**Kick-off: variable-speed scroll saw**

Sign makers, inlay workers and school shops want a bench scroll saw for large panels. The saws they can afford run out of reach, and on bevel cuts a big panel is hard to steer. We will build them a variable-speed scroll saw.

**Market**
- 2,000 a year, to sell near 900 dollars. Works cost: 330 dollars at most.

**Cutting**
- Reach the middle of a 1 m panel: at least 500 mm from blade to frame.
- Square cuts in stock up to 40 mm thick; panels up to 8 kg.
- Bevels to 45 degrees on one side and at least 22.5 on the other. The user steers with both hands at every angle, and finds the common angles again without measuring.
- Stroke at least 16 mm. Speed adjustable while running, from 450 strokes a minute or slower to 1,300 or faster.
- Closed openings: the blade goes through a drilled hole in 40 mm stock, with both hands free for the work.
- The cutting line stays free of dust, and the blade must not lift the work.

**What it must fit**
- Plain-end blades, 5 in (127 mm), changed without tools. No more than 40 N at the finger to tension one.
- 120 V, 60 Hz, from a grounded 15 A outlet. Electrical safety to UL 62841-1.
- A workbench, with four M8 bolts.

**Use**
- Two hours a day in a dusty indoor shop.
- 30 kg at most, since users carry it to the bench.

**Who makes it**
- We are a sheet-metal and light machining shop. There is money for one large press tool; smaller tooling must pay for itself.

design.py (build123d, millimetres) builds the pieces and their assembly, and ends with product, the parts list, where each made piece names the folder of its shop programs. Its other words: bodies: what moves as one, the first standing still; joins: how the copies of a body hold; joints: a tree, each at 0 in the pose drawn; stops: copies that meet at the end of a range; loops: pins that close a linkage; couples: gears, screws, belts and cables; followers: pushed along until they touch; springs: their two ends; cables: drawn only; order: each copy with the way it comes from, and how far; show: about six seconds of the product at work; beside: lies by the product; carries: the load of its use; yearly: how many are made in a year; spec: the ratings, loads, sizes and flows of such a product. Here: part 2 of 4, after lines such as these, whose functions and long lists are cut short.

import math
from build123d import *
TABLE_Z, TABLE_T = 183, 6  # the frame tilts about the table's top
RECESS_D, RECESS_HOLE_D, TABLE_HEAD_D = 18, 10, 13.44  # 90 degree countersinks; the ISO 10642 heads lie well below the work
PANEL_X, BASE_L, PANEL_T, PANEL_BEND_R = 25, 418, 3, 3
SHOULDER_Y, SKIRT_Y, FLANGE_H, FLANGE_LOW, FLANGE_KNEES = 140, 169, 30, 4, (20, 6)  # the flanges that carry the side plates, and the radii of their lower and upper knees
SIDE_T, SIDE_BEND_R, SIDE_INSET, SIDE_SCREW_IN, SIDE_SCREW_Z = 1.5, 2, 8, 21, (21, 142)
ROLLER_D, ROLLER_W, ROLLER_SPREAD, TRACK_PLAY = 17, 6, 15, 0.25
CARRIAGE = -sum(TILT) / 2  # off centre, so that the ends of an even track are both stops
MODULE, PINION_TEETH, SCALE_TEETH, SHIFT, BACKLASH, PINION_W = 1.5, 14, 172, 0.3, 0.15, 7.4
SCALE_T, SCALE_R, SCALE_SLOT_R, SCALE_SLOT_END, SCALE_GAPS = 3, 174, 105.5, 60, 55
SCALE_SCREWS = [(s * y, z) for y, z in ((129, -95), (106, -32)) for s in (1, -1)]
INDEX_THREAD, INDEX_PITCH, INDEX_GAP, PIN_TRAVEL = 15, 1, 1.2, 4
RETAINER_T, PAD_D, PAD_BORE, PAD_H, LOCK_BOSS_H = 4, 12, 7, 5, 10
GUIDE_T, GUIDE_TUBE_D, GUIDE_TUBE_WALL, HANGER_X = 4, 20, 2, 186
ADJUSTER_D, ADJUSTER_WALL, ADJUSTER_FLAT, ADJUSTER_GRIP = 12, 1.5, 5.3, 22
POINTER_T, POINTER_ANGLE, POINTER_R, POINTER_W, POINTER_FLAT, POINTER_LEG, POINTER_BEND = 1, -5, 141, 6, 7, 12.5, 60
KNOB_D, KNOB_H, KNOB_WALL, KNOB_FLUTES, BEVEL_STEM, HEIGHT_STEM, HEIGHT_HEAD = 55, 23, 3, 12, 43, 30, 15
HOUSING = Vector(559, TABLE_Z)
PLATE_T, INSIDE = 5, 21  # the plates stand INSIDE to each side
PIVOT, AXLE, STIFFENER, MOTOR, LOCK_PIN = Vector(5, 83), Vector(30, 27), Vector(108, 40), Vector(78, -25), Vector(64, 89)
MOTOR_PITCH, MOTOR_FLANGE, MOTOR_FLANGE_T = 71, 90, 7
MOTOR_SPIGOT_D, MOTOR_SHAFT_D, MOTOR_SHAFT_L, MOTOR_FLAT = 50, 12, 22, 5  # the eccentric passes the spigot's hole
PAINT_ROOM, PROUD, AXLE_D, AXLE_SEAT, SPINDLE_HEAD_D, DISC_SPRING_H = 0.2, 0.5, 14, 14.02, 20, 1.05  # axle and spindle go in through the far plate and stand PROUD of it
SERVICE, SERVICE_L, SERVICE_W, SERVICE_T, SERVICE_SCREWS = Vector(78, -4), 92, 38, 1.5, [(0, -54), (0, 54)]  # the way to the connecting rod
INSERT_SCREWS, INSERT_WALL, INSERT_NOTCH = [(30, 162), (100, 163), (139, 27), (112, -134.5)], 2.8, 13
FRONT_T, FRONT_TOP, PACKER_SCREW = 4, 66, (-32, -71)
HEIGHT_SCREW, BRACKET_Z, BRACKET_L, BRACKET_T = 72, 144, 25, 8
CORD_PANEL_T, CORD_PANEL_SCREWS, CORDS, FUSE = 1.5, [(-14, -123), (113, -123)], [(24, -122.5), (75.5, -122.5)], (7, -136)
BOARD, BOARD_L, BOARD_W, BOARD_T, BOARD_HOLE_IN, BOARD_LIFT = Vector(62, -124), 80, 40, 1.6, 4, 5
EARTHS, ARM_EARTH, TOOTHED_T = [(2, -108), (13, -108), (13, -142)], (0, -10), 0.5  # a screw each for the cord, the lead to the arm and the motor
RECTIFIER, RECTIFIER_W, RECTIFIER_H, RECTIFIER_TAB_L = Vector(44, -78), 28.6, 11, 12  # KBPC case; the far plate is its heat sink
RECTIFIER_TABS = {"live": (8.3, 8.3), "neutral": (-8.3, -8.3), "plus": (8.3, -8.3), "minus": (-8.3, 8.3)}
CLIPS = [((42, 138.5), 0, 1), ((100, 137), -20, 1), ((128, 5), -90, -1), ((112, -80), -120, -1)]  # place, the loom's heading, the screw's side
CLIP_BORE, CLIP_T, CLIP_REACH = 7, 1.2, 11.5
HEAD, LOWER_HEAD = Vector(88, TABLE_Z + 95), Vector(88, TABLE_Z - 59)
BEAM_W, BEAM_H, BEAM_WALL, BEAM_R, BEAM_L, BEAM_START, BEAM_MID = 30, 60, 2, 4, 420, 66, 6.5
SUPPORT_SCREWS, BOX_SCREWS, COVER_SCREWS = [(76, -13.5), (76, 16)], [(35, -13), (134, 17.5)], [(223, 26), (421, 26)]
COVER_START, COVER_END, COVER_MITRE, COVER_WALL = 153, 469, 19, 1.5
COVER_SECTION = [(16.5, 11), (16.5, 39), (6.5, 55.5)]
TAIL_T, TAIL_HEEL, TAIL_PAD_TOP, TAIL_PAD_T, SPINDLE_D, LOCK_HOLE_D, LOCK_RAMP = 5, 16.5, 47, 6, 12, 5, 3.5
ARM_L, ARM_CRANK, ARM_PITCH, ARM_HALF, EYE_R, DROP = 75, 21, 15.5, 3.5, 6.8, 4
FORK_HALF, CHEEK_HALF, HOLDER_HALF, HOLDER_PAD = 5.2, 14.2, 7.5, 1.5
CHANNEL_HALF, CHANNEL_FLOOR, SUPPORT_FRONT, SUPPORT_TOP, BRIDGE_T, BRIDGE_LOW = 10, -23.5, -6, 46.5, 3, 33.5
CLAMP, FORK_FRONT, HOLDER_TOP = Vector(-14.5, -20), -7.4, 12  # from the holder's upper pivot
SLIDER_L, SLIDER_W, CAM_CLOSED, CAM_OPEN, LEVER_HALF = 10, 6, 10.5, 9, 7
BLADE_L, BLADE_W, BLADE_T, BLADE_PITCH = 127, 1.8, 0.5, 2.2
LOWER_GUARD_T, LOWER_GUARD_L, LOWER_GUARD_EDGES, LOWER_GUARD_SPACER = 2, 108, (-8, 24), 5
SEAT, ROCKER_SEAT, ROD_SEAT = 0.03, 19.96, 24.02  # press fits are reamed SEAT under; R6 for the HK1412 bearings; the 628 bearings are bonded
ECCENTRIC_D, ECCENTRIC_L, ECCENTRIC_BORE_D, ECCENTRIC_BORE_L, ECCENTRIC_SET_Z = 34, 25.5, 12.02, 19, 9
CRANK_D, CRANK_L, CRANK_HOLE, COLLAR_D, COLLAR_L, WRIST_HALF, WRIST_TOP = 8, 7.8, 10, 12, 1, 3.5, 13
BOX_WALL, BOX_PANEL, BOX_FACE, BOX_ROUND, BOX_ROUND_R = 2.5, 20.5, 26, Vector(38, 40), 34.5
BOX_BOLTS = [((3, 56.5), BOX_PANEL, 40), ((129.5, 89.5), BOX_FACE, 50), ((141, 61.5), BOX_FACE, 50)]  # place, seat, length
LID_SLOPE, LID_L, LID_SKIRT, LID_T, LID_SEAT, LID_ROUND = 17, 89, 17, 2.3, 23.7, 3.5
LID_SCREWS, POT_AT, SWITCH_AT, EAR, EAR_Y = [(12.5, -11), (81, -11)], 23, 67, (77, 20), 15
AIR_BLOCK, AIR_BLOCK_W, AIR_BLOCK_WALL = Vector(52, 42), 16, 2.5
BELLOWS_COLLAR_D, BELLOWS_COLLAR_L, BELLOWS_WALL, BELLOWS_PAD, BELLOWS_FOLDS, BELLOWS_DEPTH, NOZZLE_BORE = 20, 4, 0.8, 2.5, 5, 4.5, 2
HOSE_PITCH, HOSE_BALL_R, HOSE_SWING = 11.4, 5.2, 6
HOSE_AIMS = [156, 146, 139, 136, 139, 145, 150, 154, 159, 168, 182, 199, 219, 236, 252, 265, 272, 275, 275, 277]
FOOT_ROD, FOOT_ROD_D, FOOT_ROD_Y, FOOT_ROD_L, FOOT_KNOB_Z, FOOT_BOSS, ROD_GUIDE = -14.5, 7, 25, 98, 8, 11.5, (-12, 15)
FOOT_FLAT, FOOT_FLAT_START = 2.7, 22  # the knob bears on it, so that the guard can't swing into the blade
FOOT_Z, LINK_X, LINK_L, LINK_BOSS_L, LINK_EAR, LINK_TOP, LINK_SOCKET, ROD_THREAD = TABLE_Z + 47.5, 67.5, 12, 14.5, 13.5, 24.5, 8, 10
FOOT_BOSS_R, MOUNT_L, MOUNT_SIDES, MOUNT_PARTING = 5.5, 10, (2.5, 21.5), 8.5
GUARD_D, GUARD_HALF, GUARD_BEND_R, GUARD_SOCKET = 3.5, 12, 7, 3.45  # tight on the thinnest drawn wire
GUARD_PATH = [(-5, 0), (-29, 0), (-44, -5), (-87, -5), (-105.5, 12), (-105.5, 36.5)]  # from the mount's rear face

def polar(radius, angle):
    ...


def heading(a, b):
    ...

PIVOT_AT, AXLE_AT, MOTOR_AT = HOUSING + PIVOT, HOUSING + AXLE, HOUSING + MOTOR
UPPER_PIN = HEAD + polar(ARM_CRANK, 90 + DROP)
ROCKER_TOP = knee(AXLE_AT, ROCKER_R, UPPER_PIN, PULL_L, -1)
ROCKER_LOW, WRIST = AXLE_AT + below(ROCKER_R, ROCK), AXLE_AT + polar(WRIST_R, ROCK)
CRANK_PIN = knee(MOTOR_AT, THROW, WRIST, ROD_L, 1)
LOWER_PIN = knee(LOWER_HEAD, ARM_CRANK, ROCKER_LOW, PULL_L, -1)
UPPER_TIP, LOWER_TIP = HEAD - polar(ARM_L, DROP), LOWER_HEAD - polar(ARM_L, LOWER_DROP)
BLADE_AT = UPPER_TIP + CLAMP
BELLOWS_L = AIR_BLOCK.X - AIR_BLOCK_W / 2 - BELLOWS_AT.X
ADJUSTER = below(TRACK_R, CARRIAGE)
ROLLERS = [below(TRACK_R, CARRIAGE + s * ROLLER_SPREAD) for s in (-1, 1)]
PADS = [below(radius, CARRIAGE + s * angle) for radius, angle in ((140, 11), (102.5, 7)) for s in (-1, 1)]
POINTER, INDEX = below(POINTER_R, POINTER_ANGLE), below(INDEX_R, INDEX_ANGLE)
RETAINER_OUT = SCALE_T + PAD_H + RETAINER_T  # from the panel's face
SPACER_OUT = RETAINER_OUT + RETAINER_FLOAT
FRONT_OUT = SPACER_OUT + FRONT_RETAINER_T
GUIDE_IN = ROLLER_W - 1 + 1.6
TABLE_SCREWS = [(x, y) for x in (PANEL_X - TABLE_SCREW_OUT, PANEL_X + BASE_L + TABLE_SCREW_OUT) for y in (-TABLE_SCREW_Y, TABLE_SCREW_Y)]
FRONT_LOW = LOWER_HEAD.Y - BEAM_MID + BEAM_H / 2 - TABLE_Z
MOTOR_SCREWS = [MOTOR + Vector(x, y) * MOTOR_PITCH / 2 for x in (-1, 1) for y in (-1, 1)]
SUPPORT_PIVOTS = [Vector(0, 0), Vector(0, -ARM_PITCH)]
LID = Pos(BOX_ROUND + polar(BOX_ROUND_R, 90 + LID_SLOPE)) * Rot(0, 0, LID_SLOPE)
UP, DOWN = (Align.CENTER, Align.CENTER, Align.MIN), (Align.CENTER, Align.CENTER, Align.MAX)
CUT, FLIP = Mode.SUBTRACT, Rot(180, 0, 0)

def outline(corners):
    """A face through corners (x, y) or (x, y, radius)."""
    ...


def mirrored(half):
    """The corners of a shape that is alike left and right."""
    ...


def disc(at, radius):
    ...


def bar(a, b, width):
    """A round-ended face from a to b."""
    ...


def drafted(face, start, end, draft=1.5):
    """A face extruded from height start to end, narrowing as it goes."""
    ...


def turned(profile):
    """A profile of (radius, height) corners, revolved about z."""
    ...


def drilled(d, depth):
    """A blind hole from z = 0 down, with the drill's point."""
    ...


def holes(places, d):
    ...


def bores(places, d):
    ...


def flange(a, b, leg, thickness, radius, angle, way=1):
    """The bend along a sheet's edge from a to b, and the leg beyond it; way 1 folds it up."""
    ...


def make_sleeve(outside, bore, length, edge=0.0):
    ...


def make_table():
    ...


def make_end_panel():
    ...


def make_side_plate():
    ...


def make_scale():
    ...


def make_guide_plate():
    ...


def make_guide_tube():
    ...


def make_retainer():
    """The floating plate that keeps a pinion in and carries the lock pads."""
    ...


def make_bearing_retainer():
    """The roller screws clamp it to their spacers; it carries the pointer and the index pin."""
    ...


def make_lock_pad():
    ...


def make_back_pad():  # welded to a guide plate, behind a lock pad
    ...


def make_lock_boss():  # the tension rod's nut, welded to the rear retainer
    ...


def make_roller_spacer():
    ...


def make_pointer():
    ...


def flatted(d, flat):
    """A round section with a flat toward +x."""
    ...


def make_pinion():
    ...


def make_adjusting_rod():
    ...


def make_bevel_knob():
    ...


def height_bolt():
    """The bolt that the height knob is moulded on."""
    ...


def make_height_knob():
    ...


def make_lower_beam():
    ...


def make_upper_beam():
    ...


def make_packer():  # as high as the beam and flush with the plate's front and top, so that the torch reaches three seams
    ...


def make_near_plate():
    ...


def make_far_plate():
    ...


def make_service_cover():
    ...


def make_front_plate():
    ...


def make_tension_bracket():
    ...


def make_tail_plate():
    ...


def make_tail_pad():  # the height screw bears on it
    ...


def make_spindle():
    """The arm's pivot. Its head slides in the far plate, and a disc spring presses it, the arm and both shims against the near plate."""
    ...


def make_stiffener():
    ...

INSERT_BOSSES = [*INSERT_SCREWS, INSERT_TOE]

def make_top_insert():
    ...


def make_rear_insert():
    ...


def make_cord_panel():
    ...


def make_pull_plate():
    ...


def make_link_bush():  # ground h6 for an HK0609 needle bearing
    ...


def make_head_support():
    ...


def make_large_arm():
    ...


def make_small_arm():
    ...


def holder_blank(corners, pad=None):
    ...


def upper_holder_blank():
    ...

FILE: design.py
def lower_holder_blank():
    return holder_blank([(-21, -26, 2), (-9, -26, 2), (-3, -20), (4, -ARM_PITCH), (4, 0), (-2, 5), (-11, 5, 3), (-11, -10, 2), (-21, -13, 2)])


def fork():
    with Locations((FORK_FRONT, 0)):
        Box(20, 60, 2 * FORK_HALF, align=(Align.MIN, Align.CENTER, Align.CENTER), mode=CUT)
    bores(SUPPORT_PIVOTS, 4.1)

def make_upper_holder():
    with BuildPart() as holder:
        add(upper_holder_blank())
        fork()
        with Locations((CLAMP.X, 0)):
            Box(SLIDER_L + 0.1, 60, SLIDER_W + 0.1, mode=CUT)
    return holder.part


def blade_slot():
    """The lower holder's slot for the blade, open to the front."""
    return Plane.YZ.offset(CLAMP.X + 2.6) * drafted(Face.make_rect(80, 5), -50, 0, 1.5)


def make_lower_holder():
    with BuildPart() as holder:
        add(lower_holder_blank())
        fork()
        add(blade_slot(), mode=CUT)
        bores([CLAMP], 5)
    return holder.part


def lower_guard_flat():
    """The arm on the lower head's pivot screws, the ends of its bend, and the shield before the teeth, whose gable clears the table at both ends of the tilt."""
    low, high = LOWER_GUARD_EDGES
    with BuildSketch() as arm:
        add(outline([(-LOWER_GUARD_L, low), (8, low, 5), (8, high, 5), (-LOWER_GUARD_L, high)]))
        holes([-at for at in SUPPORT_PIVOTS], 4.3)
    shield = outline([(0, 0), (0, -4), (-22, -18, 3), (-22, -23, 3), (-12, -40, 4), (22, -40, 4), (high - low, -4), (high - low, 0)])
    return arm.sketch.face(), Vector(-LOWER_GUARD_L, high), Vector(-LOWER_GUARD_L, low), shield


def make_lower_guard():
    arm, a, b, shield = lower_guard_flat()
    with BuildPart() as guard:
        extrude(arm, LOWER_GUARD_T, dir=(0, 0, 1))
        add(flange(a, b, shield, LOWER_GUARD_T, LOWER_GUARD_T, 90))
    return guard.part


def slider_section():
    stem, top = SLIDER_W / 2, HOLDER_TOP + CAM_CLOSED + 4
    return outline(mirrored([(1, -14, 0.9), (1, -26), (HOLDER_HALF, -26, 1.5), (HOLDER_HALF, -13, 3), (6, -9, 3), (6, -0.5, 1), (stem, -0.5), (stem, top, 1)]))


def make_slider():
    with BuildPart() as slider:
        extrude(slider_section(), SLIDER_L / 2, both=True)
        for up, d in ((CLAMP.Y, 5), (HOLDER_TOP + CAM_CLOSED, 3)):
            with Locations(Location((0, up, 0), (0, 90, 0))):
                Cylinder(d / 2, 20, mode=CUT)
    return slider.part


def lever_pocket():
    """Room for the slider's head and the large arm. Its front lip meets the slider when the lever stands upright."""
    with BuildPart() as pocket:
        with BuildSketch():
            add(outline([(-12, -60), (45, -60), (45, -3), (17, 0.8, 15), (6, 6.8, 6), (-2.5, 6.8), (-4.6, SLIDER_L / 2), (-12, SLIDER_L / 2)]))
        extrude(amount=10, both=True)
        add(Plane.ZX * drafted(Face.make_rect(SLIDER_W + 2.8, 120), -60, 10, 1), mode=Mode.INTERSECT)
    return pocket.part


def make_tension_lever():
    cam = [(-CAM_OPEN, -CAM_CLOSED, 7.5), (13, -CAM_CLOSED, 2), (24, -2.5, 10), (36, -5.5, 1.5), (36, 0.7, 1.5), (17, 3.3, 15), (7, 9, 8), (-CAM_OPEN, 9, 7)]
    with BuildPart() as lever:
        add(drafted(outline(cam), 0, LEVER_HALF, 0.6))
        fillet(lever.edges().group_by(Axis.Z)[-1], 0.6)
        mirror(about=Plane.XY)
        add(lever_pocket(), mode=CUT)
        bores([(0, 0)], 3.1)
    return lever.part


# ---------------------------------------------------------------- switch box and blower
def on_lid(along, up, *radius):
    return (*tuple((LID * Pos(along, up)).position)[:2], *radius)


def box_outline(low):
    with BuildSketch() as side:
        with BuildLine():
            CenterArc(BOX_ROUND, BOX_ROUND_R, 90 + LID_SLOPE, 180 - LID_SLOPE + 50)
            end = tuple(BOX_ROUND + polar(BOX_ROUND_R, -40))[:2]
            FilletPolyline(end, (69, 22.5), (159, 22.5), radius=6)
            FilletPolyline((159, 22.5), (159, 56), on_lid(123, 0), on_lid(0, 0), radius=18)
        make_face()
        if low:
            add(outline([(14, -27, 5), (BEAM_START, -27, 1), (BEAM_START + 1, -22.5, 1), (126, -22.5, 4), (159, 18), (159, 30), (14, 30)]))
            add(outline([(-4, SUPPORT_TOP + 0.3), (20, SUPPORT_TOP + 0.3), (27, 72), (-4, 64.5, 4)]))
    return side.sketch.face()


def box_body(inset):
    """The outside of a half of the switch box, or the room that lies so far inside it."""
    inside = lambda face, by: Face(face.outer_wire().offset_2d(-by, Kind.INTERSECTION)) if by else face
    pocket = outline([on_lid(0.5 - inset, 10), on_lid(0.5 - inset, -LID_SKIRT - 0.5 - inset, 4 + inset), on_lid(LID_L + 0.5 + inset, -LID_SKIRT - 0.5 - inset, 4 + inset), on_lid(LID_L + 0.5 + inset, 10)])
    with BuildPart() as body:
        add(drafted(inside(box_outline(True), inset), 0, BOX_PANEL - inset, 1))
        add(drafted(inside(box_outline(False), 0.6 + 1.3 * inset), BOX_PANEL - inset, BOX_FACE - inset, 45))
        add(drafted(pocket, BOX_FACE + 1, LID_SEAT - inset, 3), mode=CUT)
    return body.part


def box_openings():
    """Room for the beam and the support, the support's posts, the beam cover, and the switch and the potentiometer."""
    (y, low), (_, eave), (ridge, top) = COVER_SECTION
    cover = outline([(low - 0.3, -1), (top + 0.6, -1), (top + 0.3, ridge + 0.2), (eave + 0.2, y + 0.3), (low, y + 0.3)])
    return [
        drafted(outline([(-15, -35), (170, -35), (170, 38), (100, 38), (100, 30), (14, 30), (14, 47.1), (-15, 47.1)]), -1, BEAM_W / 2 + 0.3, 1),
        drafted(outline([(-15, 20), (11.3, 20), (11.3, 47.15), (-15, 47.15)]), -1, 18.3, 1),
        Solid.extrude(Plane.YZ.offset(COVER_START - 5) * cover, (20, 0, 0)),
        drafted(outline([on_lid(8, -6), on_lid(85, -6), on_lid(85, 6), on_lid(8, 6)]), -1, 14, 1),
    ]


def box_half(near):
    with BuildPart() as half:
        add(box_body(0))
        add(box_body(BOX_WALL), mode=CUT)
        add(box_openings(), mode=CUT)
        for at in BOX_SCREWS:
            add(drafted(disc(at, 4.3), BOX_PANEL - 1, BEAM_W / 2))
        for at in LID_SCREWS:
            add(drafted(disc(on_lid(*at), 3.6), LID_SEAT - 1, 15, 1))
        for at, seat, length in BOX_BOLTS:
            add(drafted(disc(at, 5), seat - 1, 0, 1))
            if near:  # the nut sits in a hexagon
                floor = length - seat - 3.5
                add(drafted(disc(at, 5.8), seat - 1, floor - BOX_WALL, 1))
                add(drafted(outline([tuple(Vector(at) + polar(4.25, 60 * k))[:2] for k in range(6)]), seat + 1, floor, 0.6), mode=CUT)
            add(drafted(disc(at, 2.45), seat + 1, -1, 0.55), mode=CUT)
        bores([on_lid(*at) for at in LID_SCREWS], 2.8)
        bores(BOX_SCREWS, 4.5)
        bores(SUPPORT_SCREWS, 12.5)
        if near:
            with BuildSketch(Plane.XY.offset(BOX_FACE)):
                with Locations(BOX_ROUND):
                    Circle(10.5)
                    Circle(9, mode=CUT)
                add([bar((start, up), (122, up), 3.6) for start, up in ((49.5, 44.5), (75, 55), (98, 65))])
            extrude(amount=-0.7, mode=CUT)
        else:
            bores([AIR_BLOCK], 10.2)
            for side in (-1, 1):  # ribs keep the air block from turning
                at = AIR_BLOCK + Vector(side * (AIR_BLOCK_W / 2 + 1), 0)
                add(drafted(bar(at - Vector(0, 10), at + Vector(0, 10), 1.8), BOX_FACE - 1, BOX_FACE - BOX_WALL - 4, 1))
    return half.part


def make_near_box():
    return box_half(True)


def make_far_box():
    return mirror(box_half(False), Plane.XZ).fix()


def lid_room(grow):
    """The lid's inside, or a body that much larger, with the lid's top toward +z."""
    half = [(LID_SEAT + 0.12 + grow, -LID_SKIRT - 1), (LID_SEAT - 0.1 + grow, -3.2 + 0.5 * grow), (BOX_PANEL - 0.2 + 0.5 * grow, 0.1 + grow)]
    return Solid.extrude(Plane.YZ.offset(-5) * outline(mirrored(half)), (LID_L + 10, 0, 0))


LID_HOLES = [*((at, 3.8) for at in LID_SCREWS), (EAR, 4.5)]

def make_box_lid():
    top = LID_T + 0.1
    ear = outline([(50, 1), (87, 1), (85.5, 14, 8), (EAR[0] + 6, EAR[1] + 7, 5), (EAR[0] - 6, EAR[1] + 7, 5), (67, 17.5, 5), (51, 17.5, 6)])
    with BuildPart() as lid:
        add(lid_room(LID_T))
        add(lid_room(0), mode=CUT)
        extrude(Plane.XZ * outline([(1, -LID_SKIRT, LID_ROUND), (LID_L, -LID_SKIRT, LID_ROUND), (LID_L - 0.4, 5), (1.4, 5)]), 30, both=True, mode=Mode.INTERSECT)
        for y in (-EAR_Y, EAR_Y):  # ears guard the switch and take a padlock
            add(Solid.extrude(Plane.XZ.offset(-y - 2) * ear, (0, -4, 0)) & drafted(Pos(LID_L / 2, y) * Face.make_rect(100, 2.6), 0, 30, 0.6))
        for (along, up), d in LID_HOLES:
            with Locations(Location((along, 0, up), (90, 0, 0))):
                Cylinder(d / 2, 60, mode=CUT)
        with Locations((SWITCH_AT, 0)):
            Box(28.7, 22, 10, mode=CUT)  # for a 31 x 25 rocker switch
        bores([(POT_AT, 0)], 7.3)
        bores([(POT_AT, 7.8)], 3)
        with BuildSketch(Plane.XY.offset(top)):  # the speed dial's ticks
            with Locations((POT_AT, 0)):
                with PolarLocations(17, 11, -150, 330):
                    Rectangle(3, 0.8)
        extrude(amount=-0.3, mode=CUT)
    return lid.part

AIR_PORT, AIR_BORE, AIR_THREAD = 23.5, 28, 13


def air_passage():
    return turned([(0, -AIR_BORE), (2.4, -AIR_BORE), (2.6, -AIR_THREAD - 0.5), (4, 1.5 - AIR_THREAD), (4.2, 0), (0, 0)])


def air_block_moulding():
    """A stub pipe for the hose, with a square foot between the box's ribs and a cup for the bellows' collar."""
    half, port, wall = AIR_BLOCK_W / 2, (0, -AIR_PORT), AIR_BLOCK_WALL
    with BuildPart() as block:
        add([Plane.YZ * drafted(Face.make_rect(AIR_BLOCK_W, 2 * wall), 0, end, 1) for end in (-half, half)])
        split(bisect_by=Plane.XY, keep=Keep.BOTTOM)
        add(turned([(0, 0), (7.3, 0), (7.3, -AIR_THREAD - 4), (5, -AIR_THREAD - 7), (5, -AIR_BORE - wall + 0.3, 2), (0, -AIR_BORE - wall)]))
        add(Plane.YZ * drafted(disc(port, BELLOWS_COLLAR_D / 2 + wall), 0, -half, 1))
        add(Plane.YZ * drafted(disc(port, BELLOWS_COLLAR_D / 2 + 0.05), -half, BELLOWS_COLLAR_L - half, 0.6), mode=CUT)
        add(Plane.YZ * drafted(disc(port, 2), -half, 0, 1), mode=CUT)
        add(air_passage(), mode=CUT)
    return block.part


def make_air_block():
    with BuildPart() as block:
        add(air_block_moulding())
        add([drilled(10, AIR_THREAD), drilled(8.5, AIR_THREAD + 2.5)], mode=CUT)
    return block.part


def bellows_folds(inside):
    """The outside or the inside of the bellows as (radius, height, the crease's radius)."""
    collar, step, wall = BELLOWS_COLLAR_D / 2 - 0.05, BELLOWS_L / (2 * BELLOWS_FOLDS), BELLOWS_WALL * inside
    inset = wall * math.hypot(step, BELLOWS_DEPTH) / step
    crest, root = (collar + BELLOWS_DEPTH - 0.5 - inset, 0.4 + BELLOWS_WALL - wall), (collar - 0.5 - inset, 0.4 + wall)
    folds = [(r, k * step, crease) for k in range(1, 2 * BELLOWS_FOLDS) for r, crease in [crest if k % 2 else root]]
    mouth = BELLOWS_L - step * (0.5 + inset - wall) / BELLOWS_DEPTH
    return [(0, 0), (root[0], 0), *folds, (collar - wall, mouth), (collar - wall, BELLOWS_L + BELLOWS_COLLAR_L - 0.3)]


def make_bellows():
    """The horn presses its pad in 8.2 mm on the upstroke, which puffs 3 cm3 through the nozzle; it leaves the pad at the bottom of the stroke and when the arm is lifted."""
    with BuildPart() as bellows:
        add(turned(bellows_folds(False)[1:] + bellows_folds(True)[:0:-1]))
        add(turned([(0, 0), bellows_folds(False)[1], (8, -BELLOWS_PAD), (0, -BELLOWS_PAD)]))
    return bellows.part


# ---------------------------------------------------------------- hold-down
def rod_holder_casting():
    """Its middle plane is that of the foot rod; the two bosses stand on the support's pivots."""
    boss = FOOT_ROD_Y - CHEEK_HALF
    low, high = ROD_GUIDE
    with BuildPart() as holder:
        add(drafted(outline([(-12, low + 1), (-6.5, low), (-6.5, -22, 5), (6.5, -22, 5), (6.5, 7, 5), (-12, high - 2)]), 0, 2, 2))
        mirror(about=Plane.XY)
        add([drafted(disc(at, 5.8), 1, boss) for at in SUPPORT_PIVOTS])
        with Locations(Location((FOOT_ROD, low, 0), (-90, 0, 0))):
            add(turned([(0, 0), (6.5, 0), (6.5, high - low), (0, high - low)]))
        with Locations(Location((FOOT_ROD, FOOT_KNOB_Z, 0), (0, -90, 0))):
            Cylinder(5.2, FOOT_BOSS, align=UP)
    return holder.part


def make_rod_holder():
    with BuildPart() as holder:
        add(rod_holder_casting())
        with Locations(Location((FOOT_ROD, FOOT_KNOB_Z, 0), (0, -90, 0))):
            Cylinder(2.5, FOOT_BOSS + 1, align=UP, mode=CUT)
        with Locations(Location((FOOT_ROD, 0, 0), (90, 0, 0))):
            Cylinder(FOOT_ROD_D / 2 + 0.05, 60, mode=CUT)
        bores(SUPPORT_PIVOTS, 4.3)
    return holder.part


def make_foot_rod():
    with BuildPart() as rod:
        Cylinder(FOOT_ROD_D / 2, FOOT_ROD_L, align=UP)
        chamfer(rod.edges().filter_by(GeomType.CIRCLE), 0.5)
        with Locations((-FOOT_FLAT - 1, 0, FOOT_FLAT_START)):
            Box(2, FOOT_ROD_D, FOOT_ROD_L, align=UP, mode=CUT)
        add(FLIP * drilled(4, ROD_THREAD), mode=CUT)
    return rod.part


def link_casting():
    """Its middle plane is that of the foot rod."""
    with BuildPart() as link:
        with BuildSketch() as section:
            Circle(FOOT_BOSS_R)
            add(outline([(0.5, 0), (5, 0), (12.5, LINK_EAR, 1), (FOOT_ROD_Y, LINK_EAR), (FOOT_ROD_Y, LINK_EAR + 5), (14, LINK_EAR + 5, 2), (10, LINK_TOP - 1, 1)]))
            with Locations((FOOT_ROD_Y, (LINK_EAR + LINK_TOP) / 2)):
                RectangleRounded(12, LINK_TOP - LINK_EAR, 2)
        add(drafted(section.sketch.face(), 0, LINK_L / 2))
        mirror(about=Plane.XY)
        add(turned([(0, 0), (FOOT_BOSS_R - 0.3, 0), (FOOT_BOSS_R - 0.5, LINK_BOSS_L - LINK_L / 2, 1.5), (0, LINK_BOSS_L - LINK_L / 2)]))
    return link.part


def make_foot_link():
    with BuildPart() as link:
        add(link_casting())
        bores([(0, 0)], 5)
        with Locations(Location((FOOT_ROD_Y, LINK_TOP, 0), (-90, 0, 0))):
            add(drilled(FOOT_ROD_D - SEAT, LINK_SOCKET), mode=CUT)
            Cylinder(2.15, LINK_TOP - LINK_EAR, align=DOWN, mode=CUT)
    return link.part


GUARD_ENDS = [(-GUARD_HALF, 0), (GUARD_HALF, 0)]


def mount_casting():
    """The boss for the clamp screw, and a barrel for each end of the guard; z = 0 is the parting."""
    back, front = (z - MOUNT_PARTING for z in MOUNT_SIDES)
    with BuildPart() as mount:
        for boss, web, barrel in ((-MOUNT_PARTING, back, back), (MOUNT_L - MOUNT_PARTING, MOUNT_L - MOUNT_PARTING, front)):
            add(drafted(disc((0, 0), FOOT_BOSS_R), 0, boss))
            add(drafted(Face.make_rect(2 * GUARD_HALF, 5), 0, web))
            add([drafted(disc(at, 4.7), 0, barrel) for at in GUARD_ENDS])
    return mount.part


def make_foot_mount():
    with BuildPart() as mount:
        add(mount_casting())
        bores([(0, 0)], 5.2)
        bores(GUARD_ENDS, GUARD_SOCKET)
    return mount.part


def make_guard():
    top_x, top_z = GUARD_PATH[-1]
    with BuildPart() as guard:
        with BuildLine() as path:
            for y in (-GUARD_HALF, GUARD_HALF):
                FilletPolyline(*[(x, y, z) for x, z in GUARD_PATH], radius=GUARD_BEND_R)
            ThreePointArc((top_x, -GUARD_HALF, top_z), (top_x, 0, top_z + GUARD_HALF), (top_x, GUARD_HALF, top_z))
        with BuildSketch(Plane(path.wire() @ 0, z_dir=path.wire() % 0)):
            Circle(GUARD_D / 2)
        sweep(path=path.wire())
    return guard.part


# ---------------------------------------------------------------- bought parts
PITCH = {3: 0.5, 4: 0.7, 5: 0.8, 6: 1, 8: 1.25, 10: 1.5}
HEADS = {"cap": {4: (7, 4), 5: (8.5, 5), 6: (10, 6), 8: (13, 8)}, "button": {4: (7.6, 2.2), 5: (9.5, 2.75), 6: (10.5, 3.3)}, "pan": {3: (5.6, 2.4), 3.5: (6.6, 2.9), 3.9: (7.4, 3.2), 4: (8, 3.1)}, "hex": {8: (13, 5.3)}}


def hexagon(flats, start, height, mode=Mode.ADD):
    with BuildPart() as prism:
        with BuildSketch(Plane.XY.offset(start)):
            RegularPolygon(flats / 2, 6, major_radius=False)
        extrude(amount=height)
    add(prism.part, mode=mode)


def make_screw(kind, d, length):
    across, high = HEADS[kind][d]
    with BuildPart() as screw:
        Cylinder(d / 2, length, align=DOWN)
        if kind == "hex":
            hexagon(across, 0, high)
        elif kind == "cap":
            add(turned([(0, 0), (across / 2, 0), (across / 2, high, 0.4), (0, high)]))
        else:
            add(turned([(0, 0), (across / 2, 0), (across / 2, 0.3 * high), (0.38 * across, high, 0.7 * high), (0, high)]))
        if kind in ("cap", "button"):
            hexagon((0.8 if kind == "cap" else 0.62) * d, 0.45 * high, high, CUT)
        if kind == "pan":
            with Locations((0, 0, high), Location((0, 0, high), (0, 0, 90))):
                Box(d, 0.8, high, mode=CUT)
    return screw.part


def make_countersunk_screw(d, length, across):
    with BuildPart() as screw:
        add(turned([(0, 0), (0, -length), (d / 2, -length), (d / 2, (d - across) / 2), (across / 2, 0)]))
        hexagon(2 * d / 3, -2.5, 2.5, CUT)
    return screw.part


def make_set_screw(d, length):
    with BuildPart() as screw:
        add(turned([(0, 0), (0, -length), (d / 2 - 0.6, -length), (d / 2, 0.6 - length), (d / 2, 0)]))
        hexagon(d / 2, -3, 3, CUT)
    return screw.part


def make_nut(d, flats, height, collar=0.0):
    with BuildPart() as nut:
        hexagon(flats, 0, height)
        if collar:
            add(turned([(0, height), (0.47 * flats, height), (0.4 * flats, height + collar), (0, height + collar)]))
        bores([(0, 0)], d)
    return nut.part


def make_inner_ring(bore, outside, width):
    """A ball bearing's inner ring with the row of balls as one band"""
    land, band = (0.63 * bore + 0.37 * outside) / 2, (0.3 * bore + 0.7 * outside) / 2
    return turned([(bore / 2, 0), (land, 0), (land, width / 3), (band, width / 3), (band, 2 * width / 3), (land, 2 * width / 3), (land, width), (bore / 2, width)])


def make_outer_ring(bore, outside, width):
    land, band = (0.63 * bore + 0.37 * outside) / 2 + 0.04, (0.3 * bore + 0.7 * outside) / 2 + 0.04
    low, high = width / 3 - 0.04, 2 * width / 3 + 0.04
    return turned([(outside / 2, 0.1), (land, 0.1), (land, low), (band, low), (band, high), (land, high), (land, width - 0.1), (outside / 2, width - 0.1)])


def make_disc_spring():
    """1.25 high when free; pressed to this height it gives 800 N."""
    return turned([(4.1, DISC_SPRING_H - 0.9), (8, 0), (8, 0.9), (4.1, DISC_SPRING_H)])


def make_pin(d, length, align=UP):
    with BuildPart() as pin:
        Cylinder(d / 2, length, align=align)
    return pin.part


def make_blade():
    """5 in pinless blade: teeth forward and down, plain ends."""
    edge = [p for k in range(46) for p in ((0.6 - BLADE_W / 2, -13 - k * BLADE_PITCH), (-BLADE_W / 2, -13 - (k + 1) * BLADE_PITCH + 0.1))]
    with BuildPart() as blade:
        extrude(outline([(-BLADE_W / 2, 0), (-BLADE_W / 2, -12.9), *edge, (-BLADE_W / 2, -BLADE_L), (BLADE_W / 2, -BLADE_L), (BLADE_W / 2, 0)]), BLADE_T / 2, both=True)
    return blade.part


def make_clamp_knob(wing, stud, collar):
    with BuildPart() as knob:
        add(turned([(0, -stud), (1.9, -stud), (2.5, 0.6 - stud), (2.5, 0), (5, 0), (4.8, 9, 1), (0, 9)]))
        add(drafted(outline([(-wing, 0, 2), (0, -4.8), (wing, 0, 2), (0, 4.8)]), collar, 7.5, 3))
    return knob.part


def make_foot_knob():
    with BuildPart() as knob:
        with BuildSketch(Plane.XY.offset(11)) as head:
            with PolarLocations(5.5, 3, -15):
                Circle(9.5)
            fillet(head.vertices().filter_by(lambda corner: math.hypot(corner.X, corner.Y) < 12), 10)
        extrude(amount=13)
        fillet(knob.edges().filter_by(Plane.XY), 1.5)
        add(turned([(0, -12), (1.9, -12), (2.5, -11.4), (2.5, 0), (5.5, 0, 0.8), (6.5, 11), (0, 11)]))
    return knob.part


def make_lock_handle():
    with BuildPart() as handle:
        add(turned([(4, 0), (6.75, 0), (6.75, 8), (9, 8), (9.5, 25, 2), (4, 25), (4, 28, 1), (0, 28), (0, 14), (4, 14)]))
        extrude(Plane.YZ * outline([(6, 15), (13, 16.5, 3), (25, 19, 2), (25, 27, 2), (6, 24.5)]), 5, both=True)
        hexagon(3, 26, 3, CUT)
    return handle.part


def make_lock_pin_body():
    with BuildPart() as body:
        add(turned([(0, -PLATE_T), (4, -PLATE_T), (4, 18, 0.8), (0, 18)]))
        hexagon(13, 0, 4)
        bores([(0, 0)], 4.06)
    return body.part


def make_lock_pin_plunger():
    """Out, and 3 mm deep in the arm's tail; its spring is inside the body."""
    with BuildPart() as plunger:
        add(turned([(0, -PLATE_T - PIN_TRAVEL), (2, -PLATE_T - PIN_TRAVEL), (2, 18), (3.2, 18), (3.2, 25, 1), (0, 25)]))
        with Locations(Location((0, 0, 22), (0, 90, 0))):
            Cylinder(1.7, 10, mode=CUT)
    return plunger.part


def make_index_pin_body():
    with BuildPart() as body:
        Cylinder(4, INDEX_THREAD, align=DOWN)
        hexagon(10, 0, 5)
        bores([(0, 0)], 4.06)
    return body.part


def make_index_pin_plunger():
    """Out, in the scale's hole; its spring is inside the body."""
    tip = -INDEX_THREAD - PIN_TRAVEL
    return turned([(0, tip), (1.7, tip), (2, tip + 0.3), (2, 5.3), (5.6, 5.3), (5.6, 10, 4), (9, 15, 2), (9, 19, 2), (4, 22.3, 6), (0, 22.3)])


def make_pull_ring():
    with BuildPart() as ring:
        Torus(9.2, 0.8)
    return ring.part


def make_motor_flange():
    with BuildPart() as flange:
        with BuildSketch():
            RectangleRounded(MOTOR_FLANGE, MOTOR_FLANGE, 8)
            holes([at - MOTOR for at in MOTOR_SCREWS], 6.6)
        extrude(amount=MOTOR_FLANGE_T)
        Cylinder(MOTOR_SPIGOT_D / 2, 3, align=DOWN)
        bores([(0, 0)], MOTOR_SHAFT_D + 0.1)
    return flange.part


MOTOR_END, MOTOR_TIES = 132, [(-30.5, 0), (30.5, 0)]


def make_motor_body():
    with BuildPart() as body:
        add(turned([(0, MOTOR_FLANGE_T), (35, MOTOR_FLANGE_T), (35, 101), (37.5, 101), (37.5, MOTOR_END, 1.5), (0, MOTOR_END)]))
        for turn in (90, -90):  # brush caps
            with Locations(Location((0, 0, 114), (turn, 0, 0))):
                add(turned([(0, 30), (10, 30), (10, 44, 1), (7, 44), (7, 43), (0, 43)]))
                with Locations((0, 0, 43)):
                    Box(11, 1.6, 2, mode=CUT)
        for angle in (35, 145, -35, -145):  # dimples that stake the end shield
            add(Rot(0, 0, angle) * Location((33, 0, 20), (0, 90, 0)) * drafted(bar((-4, 0), (4, 0), 6), 0, 3, -20), mode=CUT)
        with Locations(*[(*at, MOTOR_END) for at in MOTOR_TIES]):
            CounterBoreHole(1.5, 4, 2.5, 16)
    return body.part


def make_motor_shaft():
    with BuildPart() as shaft:
        with Locations((0, 0, MOTOR_FLANGE_T)):
            Cylinder(MOTOR_SHAFT_D / 2 - 0.005, MOTOR_FLANGE_T + MOTOR_SHAFT_L, align=DOWN)
        with Locations((MOTOR_FLAT + 1, 0, -8)):
            Box(2, MOTOR_SHAFT_D, 10, align=DOWN, mode=CUT)  # the flat
    return shaft.part


SWITCH_TABS, SWITCH_PIVOT = [(0, 0), (10, 0)], 9


def make_switch_housing():
    with BuildPart() as housing:
        Box(31, 25, SWITCH_PIVOT + 1.5, align=UP)
        fillet(housing.edges().filter_by(Axis.Z), 2)
        Box(28.2, 21.7, 17, align=DOWN)
        extrude(Plane.XZ * outline(mirrored([(14, -11), (14.8, -3.4), (14, -2)])), 4.8, both=True)  # snap wedges
        with Locations((0, 0, -5.6)):
            Box(26.2, 20.3, 20, align=UP, mode=CUT)
        with Locations(Location((0, 0, SWITCH_PIVOT), (90, 0, 0))):
            Cylinder(0.65, 21.2, mode=CUT)
        with Locations(*[(x, y, -17) for x, y in SWITCH_TABS]):
            Box(0.8, 6.3, 9, align=DOWN)
    return housing.part


def make_switch_rocker():
    with BuildPart() as rocker:
        extrude(Plane.XZ * outline([(-12.6, -2), (12.6, -2), (12.4, 5, 1), (0, 3.5), (-12.4, 5, 1)]), 10, both=True)
        Cylinder(0.6, 21.1, rotation=(90, 0, 0))
    return rocker.part


def make_pot_body():
    with BuildPart() as body:
        add(turned([(0, -8.5), (8.25, -8.5, 0.8), (8.25, 0), (3.5, 0), (3.5, 7), (3.06, 7), (3.06, -1.5), (0, -1.5)]))
        with Locations((0, -6.25, -2.6)):
            Box(14, 12.5, 1.4)
        with Locations(*[(x, -8.75, -3.55) for x in (-5, 0, 5)]):
            Box(2.2, 17.5, 0.5)
        with Locations((7.8, 0, 0.5)):
            Box(0.9, 2.4, 2)
    return body.part


def make_pot_shaft():
    with BuildPart() as shaft:
        with Locations((0, 0, -1.4)):
            Cylinder(3, 11.4, align=UP)
        extrude(Pos(0, 0, 10) * flatted(6, 1.5), 10, dir=(0, 0, 1))
    return shaft.part


def make_speed_knob():
    with BuildPart() as knob:
        add(turned([(0, 20.8), (9.8, 20.8), (10.8, 4), (15, 2), (15, 0), (8, 0), (8, 4), (0, 4)]))
        with PolarLocations(11.2, 20):
            with Locations((0, 0, 4.5)):
                Cylinder(1.3, 17, align=UP, mode=CUT)
        Cylinder(3, 7, align=UP, mode=CUT)
        extrude(flatted(6, 1.5), 17.4, dir=(0, 0, 1), mode=CUT)
    return knob.part


def make_strain_relief():
    with BuildPart() as bush:
        add(turned([(4, -10.8), (6.1, -10.8), (7.5, -CORD_PANEL_T - 0.1), (6.9, -CORD_PANEL_T - 0.1), (6.9, 0), (4, 0)]))
        Box(20, 12.4, 30, mode=Mode.INTERSECT)
        add(turned([(4, 0), (8.5, 0), (8.5, 7.2, 0.8), (4, 7.2)]))
        Box(20, 15, 30, mode=Mode.INTERSECT)
    return bush.part


def make_fuse_holder():
    with BuildPart() as holder:
        add(turned([(0, -26), (5.5, -26), (6.5, -CORD_PANEL_T - 0.1), (6, -CORD_PANEL_T - 0.1), (6, 0), (7.5, 0), (7.5, 3, 0.8), (5, 3), (5, 5, 0.8), (0, 5)]))
        with Locations((0, 0, 5)):
            Box(7, 1, 2, mode=CUT)
        with Locations((0, 0, -26), (0, 4, -26)):
            Box(4.8, 0.5, 7, align=DOWN)
    return holder.part


def make_rectifier():
    with BuildPart() as bridge:
        Box(RECTIFIER_W, RECTIFIER_W, RECTIFIER_H, align=UP)
        fillet(bridge.edges().filter_by(Axis.Z), 2)
        bores([(0, 0)], 5.2)
        with Locations(*[(*at, RECTIFIER_H) for at in RECTIFIER_TABS.values()]):
            Box(0.8, 6.3, RECTIFIER_TAB_L, align=UP)
    return bridge.part


def make_toothed_washer():
    return make_sleeve(8, 4.3, TOOTHED_T)


def make_ring_terminal():
    with BuildPart() as terminal:
        with BuildSketch():
            Circle(4)
            with Locations((4, 0)):
                Rectangle(8, 2.8)
            holes([(0, 0)], 4.3)
        extrude(amount=0.75)
        with Locations(Location((7, 0, 2.15), (0, 90, 0))):
            Cylinder(2.15, 10, align=UP)
    return terminal.part


CLIP_EYE = CLIP_BORE / 2 + CLIP_T


def make_cable_clip():
    with BuildPart() as clip:
        with BuildSketch(Plane.YZ):
            Rectangle(CLIP_REACH + 5, 2 * CLIP_T, align=(Align.MIN, Align.MIN))
            with Locations((0, CLIP_EYE)):
                Circle(CLIP_EYE)
                Circle(CLIP_BORE / 2, mode=CUT)
        extrude(amount=5, both=True)
        bores([(0, CLIP_REACH)], 4.4)
    return clip.part


def make_plug():
    with BuildPart() as plug:
        for height, width, depth in ((0, 26, 27), (26, 15, 13), (46, 10, 10)):
            with BuildSketch(Plane.XY.offset(height)):
                RectangleRounded(width, depth, 0.3 * depth)
        loft(ruled=True)
        with Locations((-6.35, 5.2), (6.35, 5.2)):
            Box(1.52, 6.35, 17.5, align=DOWN)
        with Locations((0, -6.7)):
            Cylinder(2.4, 20.6, align=DOWN)
    return plug.part


def hose_socket(rest):
    add(turned([(0, -2.2), (7.5, -2.2, 0.6), (7.4, 2.5, 5), (3.2, 6.8), *rest]))
    Sphere(HOSE_BALL_R, mode=CUT)


def make_hose_link():
    with BuildPart() as link:
        hose_socket([(3.2, 9), (0, 9)])
        with Locations((0, 0, HOSE_PITCH)):
            Sphere(HOSE_BALL_R)
        bores([(0, 0)], 4.4)
    return link.part


def make_hose_nozzle():
    with BuildPart() as nozzle:
        hose_socket([(4.4, 6.81), (2.2, 28), (0, 28)])
        bores([(0, 0)], NOZZLE_BORE)
    return nozzle.part


ELBOW_BALL = Vector(12, 0, 14)


def make_hose_elbow():
    with BuildPart() as elbow:
        add(turned([(0, -AIR_THREAD), (5, -AIR_THREAD), (5, ELBOW_BALL.Z + 5, 3), (0, ELBOW_BALL.Z + 5)]))
        hexagon(14, 0, 5)
        with Locations(Location(ELBOW_BALL, (0, 90, 0))):
            Sphere(HOSE_BALL_R)
            Cylinder(3.2, ELBOW_BALL.X, align=DOWN)
            Cylinder(2.2, 2 * ELBOW_BALL.X, mode=CUT)
        with Locations((0, 0, ELBOW_BALL.Z + 2.2)):
            Cylinder(2.5, 30, align=DOWN, mode=CUT)
    return elbow.part


# ---------------------------------------------------------------- places
def near(at, out=0.0, turn=0.0):
    """At (x, z), so far toward the near side, with the piece's z pointing that way."""
    at = Vector(at)
    return Pos(at.X, -out, at.Y) * Rot(90, 0, 0) * Rot(0, 0, turn)


def far(at, out=0.0):
    return near(at, -out) * FLIP

def sides(places, out):
    return [side(at, out) for at in places for side in (near, far)]


def aft(x, at=(0, 0), turn=0.0):
    """At x and (across, up) from the tilt axis, with the piece's z pointing back."""
    at = Vector(at)
    return Pos(x, at.X, TABLE_Z + at.Y) * Plane.YZ.location * Rot(0, 0, turn)


def ends(out, at=(0, 0)):
    """So far outside the front panel and the rear panel, with the piece's z pointing outward."""
    return [aft(PANEL_X - out, at) * Rot(0, 180, 0), aft(PANEL_X + BASE_L + out, at)]


def spot(place, *at):
    return list((place * Pos(*at)).position)


def in_housing(places):
    return [HOUSING + Vector(at) for at in places]


def in_head(places):
    return [HEAD + Vector(at) for at in places]


def in_lower_head(places):
    return [LOWER_HEAD + Vector(Vector(at).X, -Vector(at).Y) for at in places]


OUTSIDE = INSIDE + PLATE_T
CRANK = heading(MOTOR_AT, CRANK_PIN)
ROD_AIM = heading(CRANK_PIN, WRIST)

GEARING = SCALE_TEETH / PINION_TEETH
PINION_TURN = -90 + CARRIAGE * (1 - GEARING)
RETAINER_X = PANEL_X - RETAINER_OUT
KNOB_X = RETAINER_X - BEVEL_STEM - KNOB_H
HEIGHT_TOP = Vector(HOUSING.X + HEIGHT_SCREW, PIVOT_AT.Y + TAIL_PAD_TOP)
HEIGHT_KNOB = Pos(HEIGHT_TOP.X, 0, HEIGHT_TOP.Y + 80 - HEIGHT_HEAD)
ON_LID = near(HEAD) * LID * Rot(-90, 0, 0)
POT, SWITCH = ON_LID * Location((POT_AT, 0, 0.1), (0, 0, 90)), ON_LID * Pos(SWITCH_AT, 0, LID_T + 0.1)
UPPER_JOINTS, LOWER_JOINTS = [UPPER_TIP + p for p in SUPPORT_PIVOTS], [LOWER_TIP - p for p in SUPPORT_PIVOTS]
PULL_JOINTS = [UPPER_PIN, LOWER_PIN, ROCKER_TOP, ROCKER_LOW]
PIVOTS = in_head(SUPPORT_PIVOTS) + in_lower_head(SUPPORT_PIVOTS)
CLAMPS = [BLADE_AT, Vector(LOWER_TIP.X + CLAMP.X, LOWER_TIP.Y - CLAMP.Y)]
FOOT_X = HEAD.X + FOOT_ROD
FOOT = (0, FOOT_Z - TABLE_Z)
FOOT_KNOB = Pos(FOOT_X - FOOT_FLAT - 12, FOOT_ROD_Y, HEAD.Y + FOOT_KNOB_Z) * Rot(0, -90, 0)
MOUNT_SCREW_AT = aft(LINK_X - MOUNT_L, FOOT) * FLIP
ELBOW = far(HEAD + AIR_BLOCK, BOX_FACE) * Rot(0, 0, -HOSE_AIMS[0])
HOSE, reach = [], Pos((ELBOW * Pos(ELBOW_BALL)).position) * Rot(0, 0, HOSE_SWING)
for aim in HOSE_AIMS:
    HOSE.append(reach * Rot(0, 90 - aim, 0))
    reach = reach * Pos(HOSE_PITCH * math.cos(math.radians(aim)), 0, HOSE_PITCH * math.sin(math.radians(aim)))
ON_BOARD = near(HOUSING + BOARD, BOARD_LIFT - INSIDE)
ON_RECTIFIER = near(HOUSING + RECTIFIER, -INSIDE)
FUSE_HOLDER, *BUSHINGS = [near(at, OUTSIDE + CORD_PANEL_T) for at in in_housing([FUSE, *CORDS])]
EARTH_SEATS = [*(near(at, -INSIDE, turn) for at, turn in zip(in_housing(EARTHS), (-90, -90, 180))), Pos(HEIGHT_TOP.X, 0, HEIGHT_TOP.Y) * Pos(ARM_EARTH)]
EARTH_RINGS = [place * Pos(0, 0, TOOTHED_T) for place in EARTH_SEATS]
LOOM = [near(HOUSING + Vector(at), -INSIDE, way) for at, way, _ in CLIPS]
INDEX_PIN = ends(SCALE_T + INDEX_GAP + INDEX_THREAD, INDEX)[0]
ROD_OUT = WRIST_HALF + COLLAR_L  # the connecting rod's near face, toward the far side
ECCENTRIC = near(CRANK_PIN, ECCENTRIC_L - WRIST_HALF, CRANK) * FLIP
SERVICE_COVER = far(HOUSING + SERVICE, OUTSIDE)
LOWER_GUARD_OUT = CHEEK_HALF + 1 + LOWER_GUARD_SPACER + LOWER_GUARD_T
PLUG = Pos(430, 230, 13.5) * Rot(0, 90, 0) * Rot(0, 0, 90)

if __name__ == "__main__":
    panel, side_plate, scale_plate, guide, retainer, pad = make_end_panel(), make_side_plate(), make_scale(), make_guide_plate(), make_retainer(), make_lock_pad()
    spacer, pinion, packer, tail, pull = make_roller_spacer(), make_pinion(), make_packer(), make_tail_plate(), make_pull_plate()
    support, large_arm, small_arm, link_bush, hose_link = make_head_support(), make_large_arm(), make_small_arm(), make_link_bush(), make_hose_link()
    hk0609, hk0810, hk1412 = make_sleeve(10, 6.02, 9), make_sleeve(12, 8.02, 10), make_sleeve(20, 14.02, 12)
    m5x6, m4x6, m4x10, tapping = make_screw("button", 5, 6), make_screw("pan", 4, 6), make_screw("pan", 4, 10), make_screw("pan", 3.9, 16)
    nut4, nut8, washer4, washer6, washer8 = make_nut(4, 7, 3.2, 1.8), make_nut(8, 13, 6.8, 2.4), make_sleeve(12, 4.3, 1), make_sleeve(12, 6.4, 1.6), make_sleeve(16, 8.4, 1.6)
    m5x12, nut5, nut6, toothed = make_screw("button", 5, 12), make_nut(5, 8, 4.7, 1.5), make_nut(6, 10, 5.2, 1.8), make_toothed_washer()
    m4x8, bolts = make_screw("button", 4, 8), in_housing([PIVOT, AXLE, STIFFENER])
    rollers = lambda out: [place for at in ROLLERS for place in ends(out, at)]
    side_places = [Pos(PANEL_X + BASE_L / 2, 0) * Rot(0, 0, turn) * near((0, 0), SKIRT_Y) for turn in (0, 180)]
    side_screws = [Pos(s * (BASE_L / 2 - SIDE_SCREW_IN), z, SIDE_T + y - SKIRT_Y) for s in (-1, 1) for z, y in zip(SIDE_SCREW_Z, (SKIRT_Y, SHOULDER_Y))]
    assembly = Compound(children=[
        Pos(0, 0, TABLE_Z) * make_table(),  # Table-1
        *[Pos(0, 0, -TABLE_Z) * place * Rot(0, 180, 0) * panel for place in ends(0)],  # End panel
        *[place * side_plate for place in side_places],  # Side plate
        *[place * scale_plate for place in ends(0)],  # Scale
        *[Pos(x, y, TABLE_Z - (RECESS_D - TABLE_HEAD_D) / 2) * make_countersunk_screw(6, 16, TABLE_HEAD_D) for x, y in TABLE_SCREWS],  # Table screw
        *[Pos(x, y, TABLE_Z - TABLE_T - PANEL_T) * FLIP * nut6 for x, y in TABLE_SCREWS],  # Table nut
        *[place * at * m5x12 for place in side_places for at in side_screws],  # Side screw
        *[place * at * Pos(0, 0, -SIDE_T - PANEL_T) * FLIP * nut5 for place in side_places for at in side_screws],  # Side nut
        *[ends(SCALE_T, at)[k] * m5x12 for k in (0, 1) for at in SCALE_SCREWS],  # Scale screw
        *[ends(-PANEL_T, at)[k] * FLIP * nut5 for k in (0, 1) for at in SCALE_SCREWS],  # Scale nut
        far(LOWER_HEAD) * make_lower_beam(),  # Lower beam-1
        *[aft(x) * guide for x in (PANEL_X + GUIDE_IN, HANGER_X, PANEL_X + BASE_L - GUIDE_IN - GUIDE_T)],  # Guide plate
        aft(PANEL_X + GUIDE_IN, ADJUSTER) * make_guide_tube(),  # Guide tube-1
        *[near(HOUSING + Vector(PACKER_SCREW), out) * packer for out in (BEAM_W / 2, -INSIDE)],  # Packer
        *[place * m4x10 for place in sides(in_housing([PACKER_SCREW]), OUTSIDE)],  # Packer screw
        near(HOUSING, INSIDE) * make_near_plate(),  # Near plate-1
        near(HOUSING, -OUTSIDE) * make_far_plate(),  # Far plate-1
        SERVICE_COVER * make_service_cover(),  # Service cover-1
        *[SERVICE_COVER * Pos(*at, SERVICE_T) * toothed for at in SERVICE_SCREWS],  # Service washer
        *[SERVICE_COVER * Pos(*at, SERVICE_T + TOOTHED_T) * m4x6 for at in SERVICE_SCREWS],  # Service screw
        aft(HOUSING.X, (0, FRONT_LOW)) * make_front_plate(),  # Front plate-1
        Pos(HEIGHT_TOP.X, 0, TABLE_Z + BRACKET_Z) * make_tension_bracket(),  # Tension bracket-1
        *[aft(x) * retainer for x in (RETAINER_X, PANEL_X + BASE_L + SCALE_T + PAD_H)],  # Retainer
        *[ends(SCALE_T, at)[k] * pad for k in (0, 1) for at in PADS],  # Lock pad
        *[ends(-GUIDE_IN, at)[k] * make_back_pad() for k in (0, 1) for at in PADS],  # Back pad
        aft(PANEL_X - FRONT_OUT) * make_bearing_retainer(),  # Bearing retainer-1
        *[place * spacer for place in rollers(SPACER_OUT)],  # Roller spacer
        *[place * make_inner_ring(6, ROLLER_D, ROLLER_W) for place in rollers(1 - ROLLER_W)],  # Roller inner ring
        *[place * make_outer_ring(6, ROLLER_D, ROLLER_W) for place in rollers(1 - ROLLER_W)],  # Roller outer ring
        *[place * washer6 for place in rollers(-GUIDE_IN)],  # Roller washer
        *[ends(out, at)[k] * make_screw("button", 6, 35) for at in ROLLERS for k, out in enumerate((FRONT_OUT, SPACER_OUT))],  # Roller screw
        *[place * FLIP * nut6 for place in rollers(-GUIDE_IN - GUIDE_T)],  # Roller nut
        aft(PANEL_X - FRONT_OUT - POINTER_T, POINTER, POINTER_ANGLE) * make_pointer(),  # Pointer-1
        ends(FRONT_OUT + POINTER_T, POINTER)[0] * m4x6,  # Pointer screw-1
        INDEX_PIN * make_index_pin_body(),  # Index pin body-1
        INDEX_PIN * make_index_pin_plunger(),  # Index pin plunger-1
        ends(SPACER_OUT, INDEX)[0] * FLIP * make_nut(8, 13, 4),  # Index nut-1
        aft(RETAINER_X - ADJUSTER_GRIP, ADJUSTER, PINION_TURN) * make_adjusting_rod(),  # Adjusting rod-1
        *[aft(x, ADJUSTER, PINION_TURN) * pinion for x in (PANEL_X - PINION_W - 0.3, PANEL_X + BASE_L + 0.3)],  # Pinion
        aft(RETAINER_X - BEVEL_STEM, ADJUSTER, PINION_TURN) * FLIP * make_bevel_knob(),  # Bevel knob-1
        aft(KNOB_X - 16, ADJUSTER) * FLIP * make_pin(8, 535, DOWN),  # Tension rod-1
        aft(KNOB_X - 2, ADJUSTER) * make_sleeve(24, 8.4, 2),  # Lock washer-1
        ends(RETAINER_OUT, ADJUSTER)[1] * make_lock_boss(),  # Lock boss-1
        aft(KNOB_X - 2, ADJUSTER) * Rot(0, 180, 0) * make_lock_handle(),  # Lock handle-1
        near(HEAD) * make_upper_beam(),  # Upper beam-1
        *[near(PIVOT_AT, out) * tail for out in (BEAM_W / 2, -BEAM_W / 2 - TAIL_T)],  # Tail plate
        Pos(HEIGHT_TOP.X, 0, HEIGHT_TOP.Y) * make_tail_pad(),  # Tail pad-1
        near(PIVOT_AT, -OUTSIDE - PROUD) * make_spindle(),  # Spindle-1
        *[place * make_sleeve(18, 12, 1) for place in sides([PIVOT_AT], INSIDE - 1)],  # Pivot shim
        far(PIVOT_AT, OUTSIDE + PROUD) * make_disc_spring(),  # Disc spring-1
        near(HOUSING + STIFFENER, PAINT_ROOM / 2 - INSIDE) * make_stiffener(),  # Stiffener-1
        *[far(at, OUTSIDE + more) * make_screw("hex", 8, 65) for at, more in zip(bolts, (PROUD + DISC_SPRING_H, PROUD, 0))],  # Housing bolt
        *[near(at, OUTSIDE) * washer8 for at in bolts],  # Housing washer
        *[near(at, OUTSIDE + 1.6) * nut8 for at in bolts],  # Housing nut
        HEIGHT_KNOB * make_height_knob(),  # Height knob-1
        HEIGHT_KNOB * height_bolt(),  # Height bolt-1
        near(HOUSING + LOCK_PIN, OUTSIDE) * make_lock_pin_body(),  # Ring pin body-1
        near(HOUSING + LOCK_PIN, OUTSIDE) * make_lock_pin_plunger(),  # Ring pin plunger-1
        near(HOUSING + LOCK_PIN - Vector(0, 9.55), OUTSIDE + 22) * make_pull_ring(),  # Pull ring-1
        near(HOUSING) * make_top_insert(),  # Top insert-1
        near(HOUSING) * make_rear_insert(),  # Rear insert-1
        *[place * tapping for place in sides(in_housing(INSERT_SCREWS[:3]), OUTSIDE)],  # Insert screw
        *[far(at, OUTSIDE) * tapping for at in in_housing(INSERT_BOSSES[3:])],  # Insert screw
        near(in_housing(INSERT_SCREWS)[3], OUTSIDE + CORD_PANEL_T) * tapping,  # Insert screw
        near(HOUSING, OUTSIDE) * make_cord_panel(),  # Cord panel-1
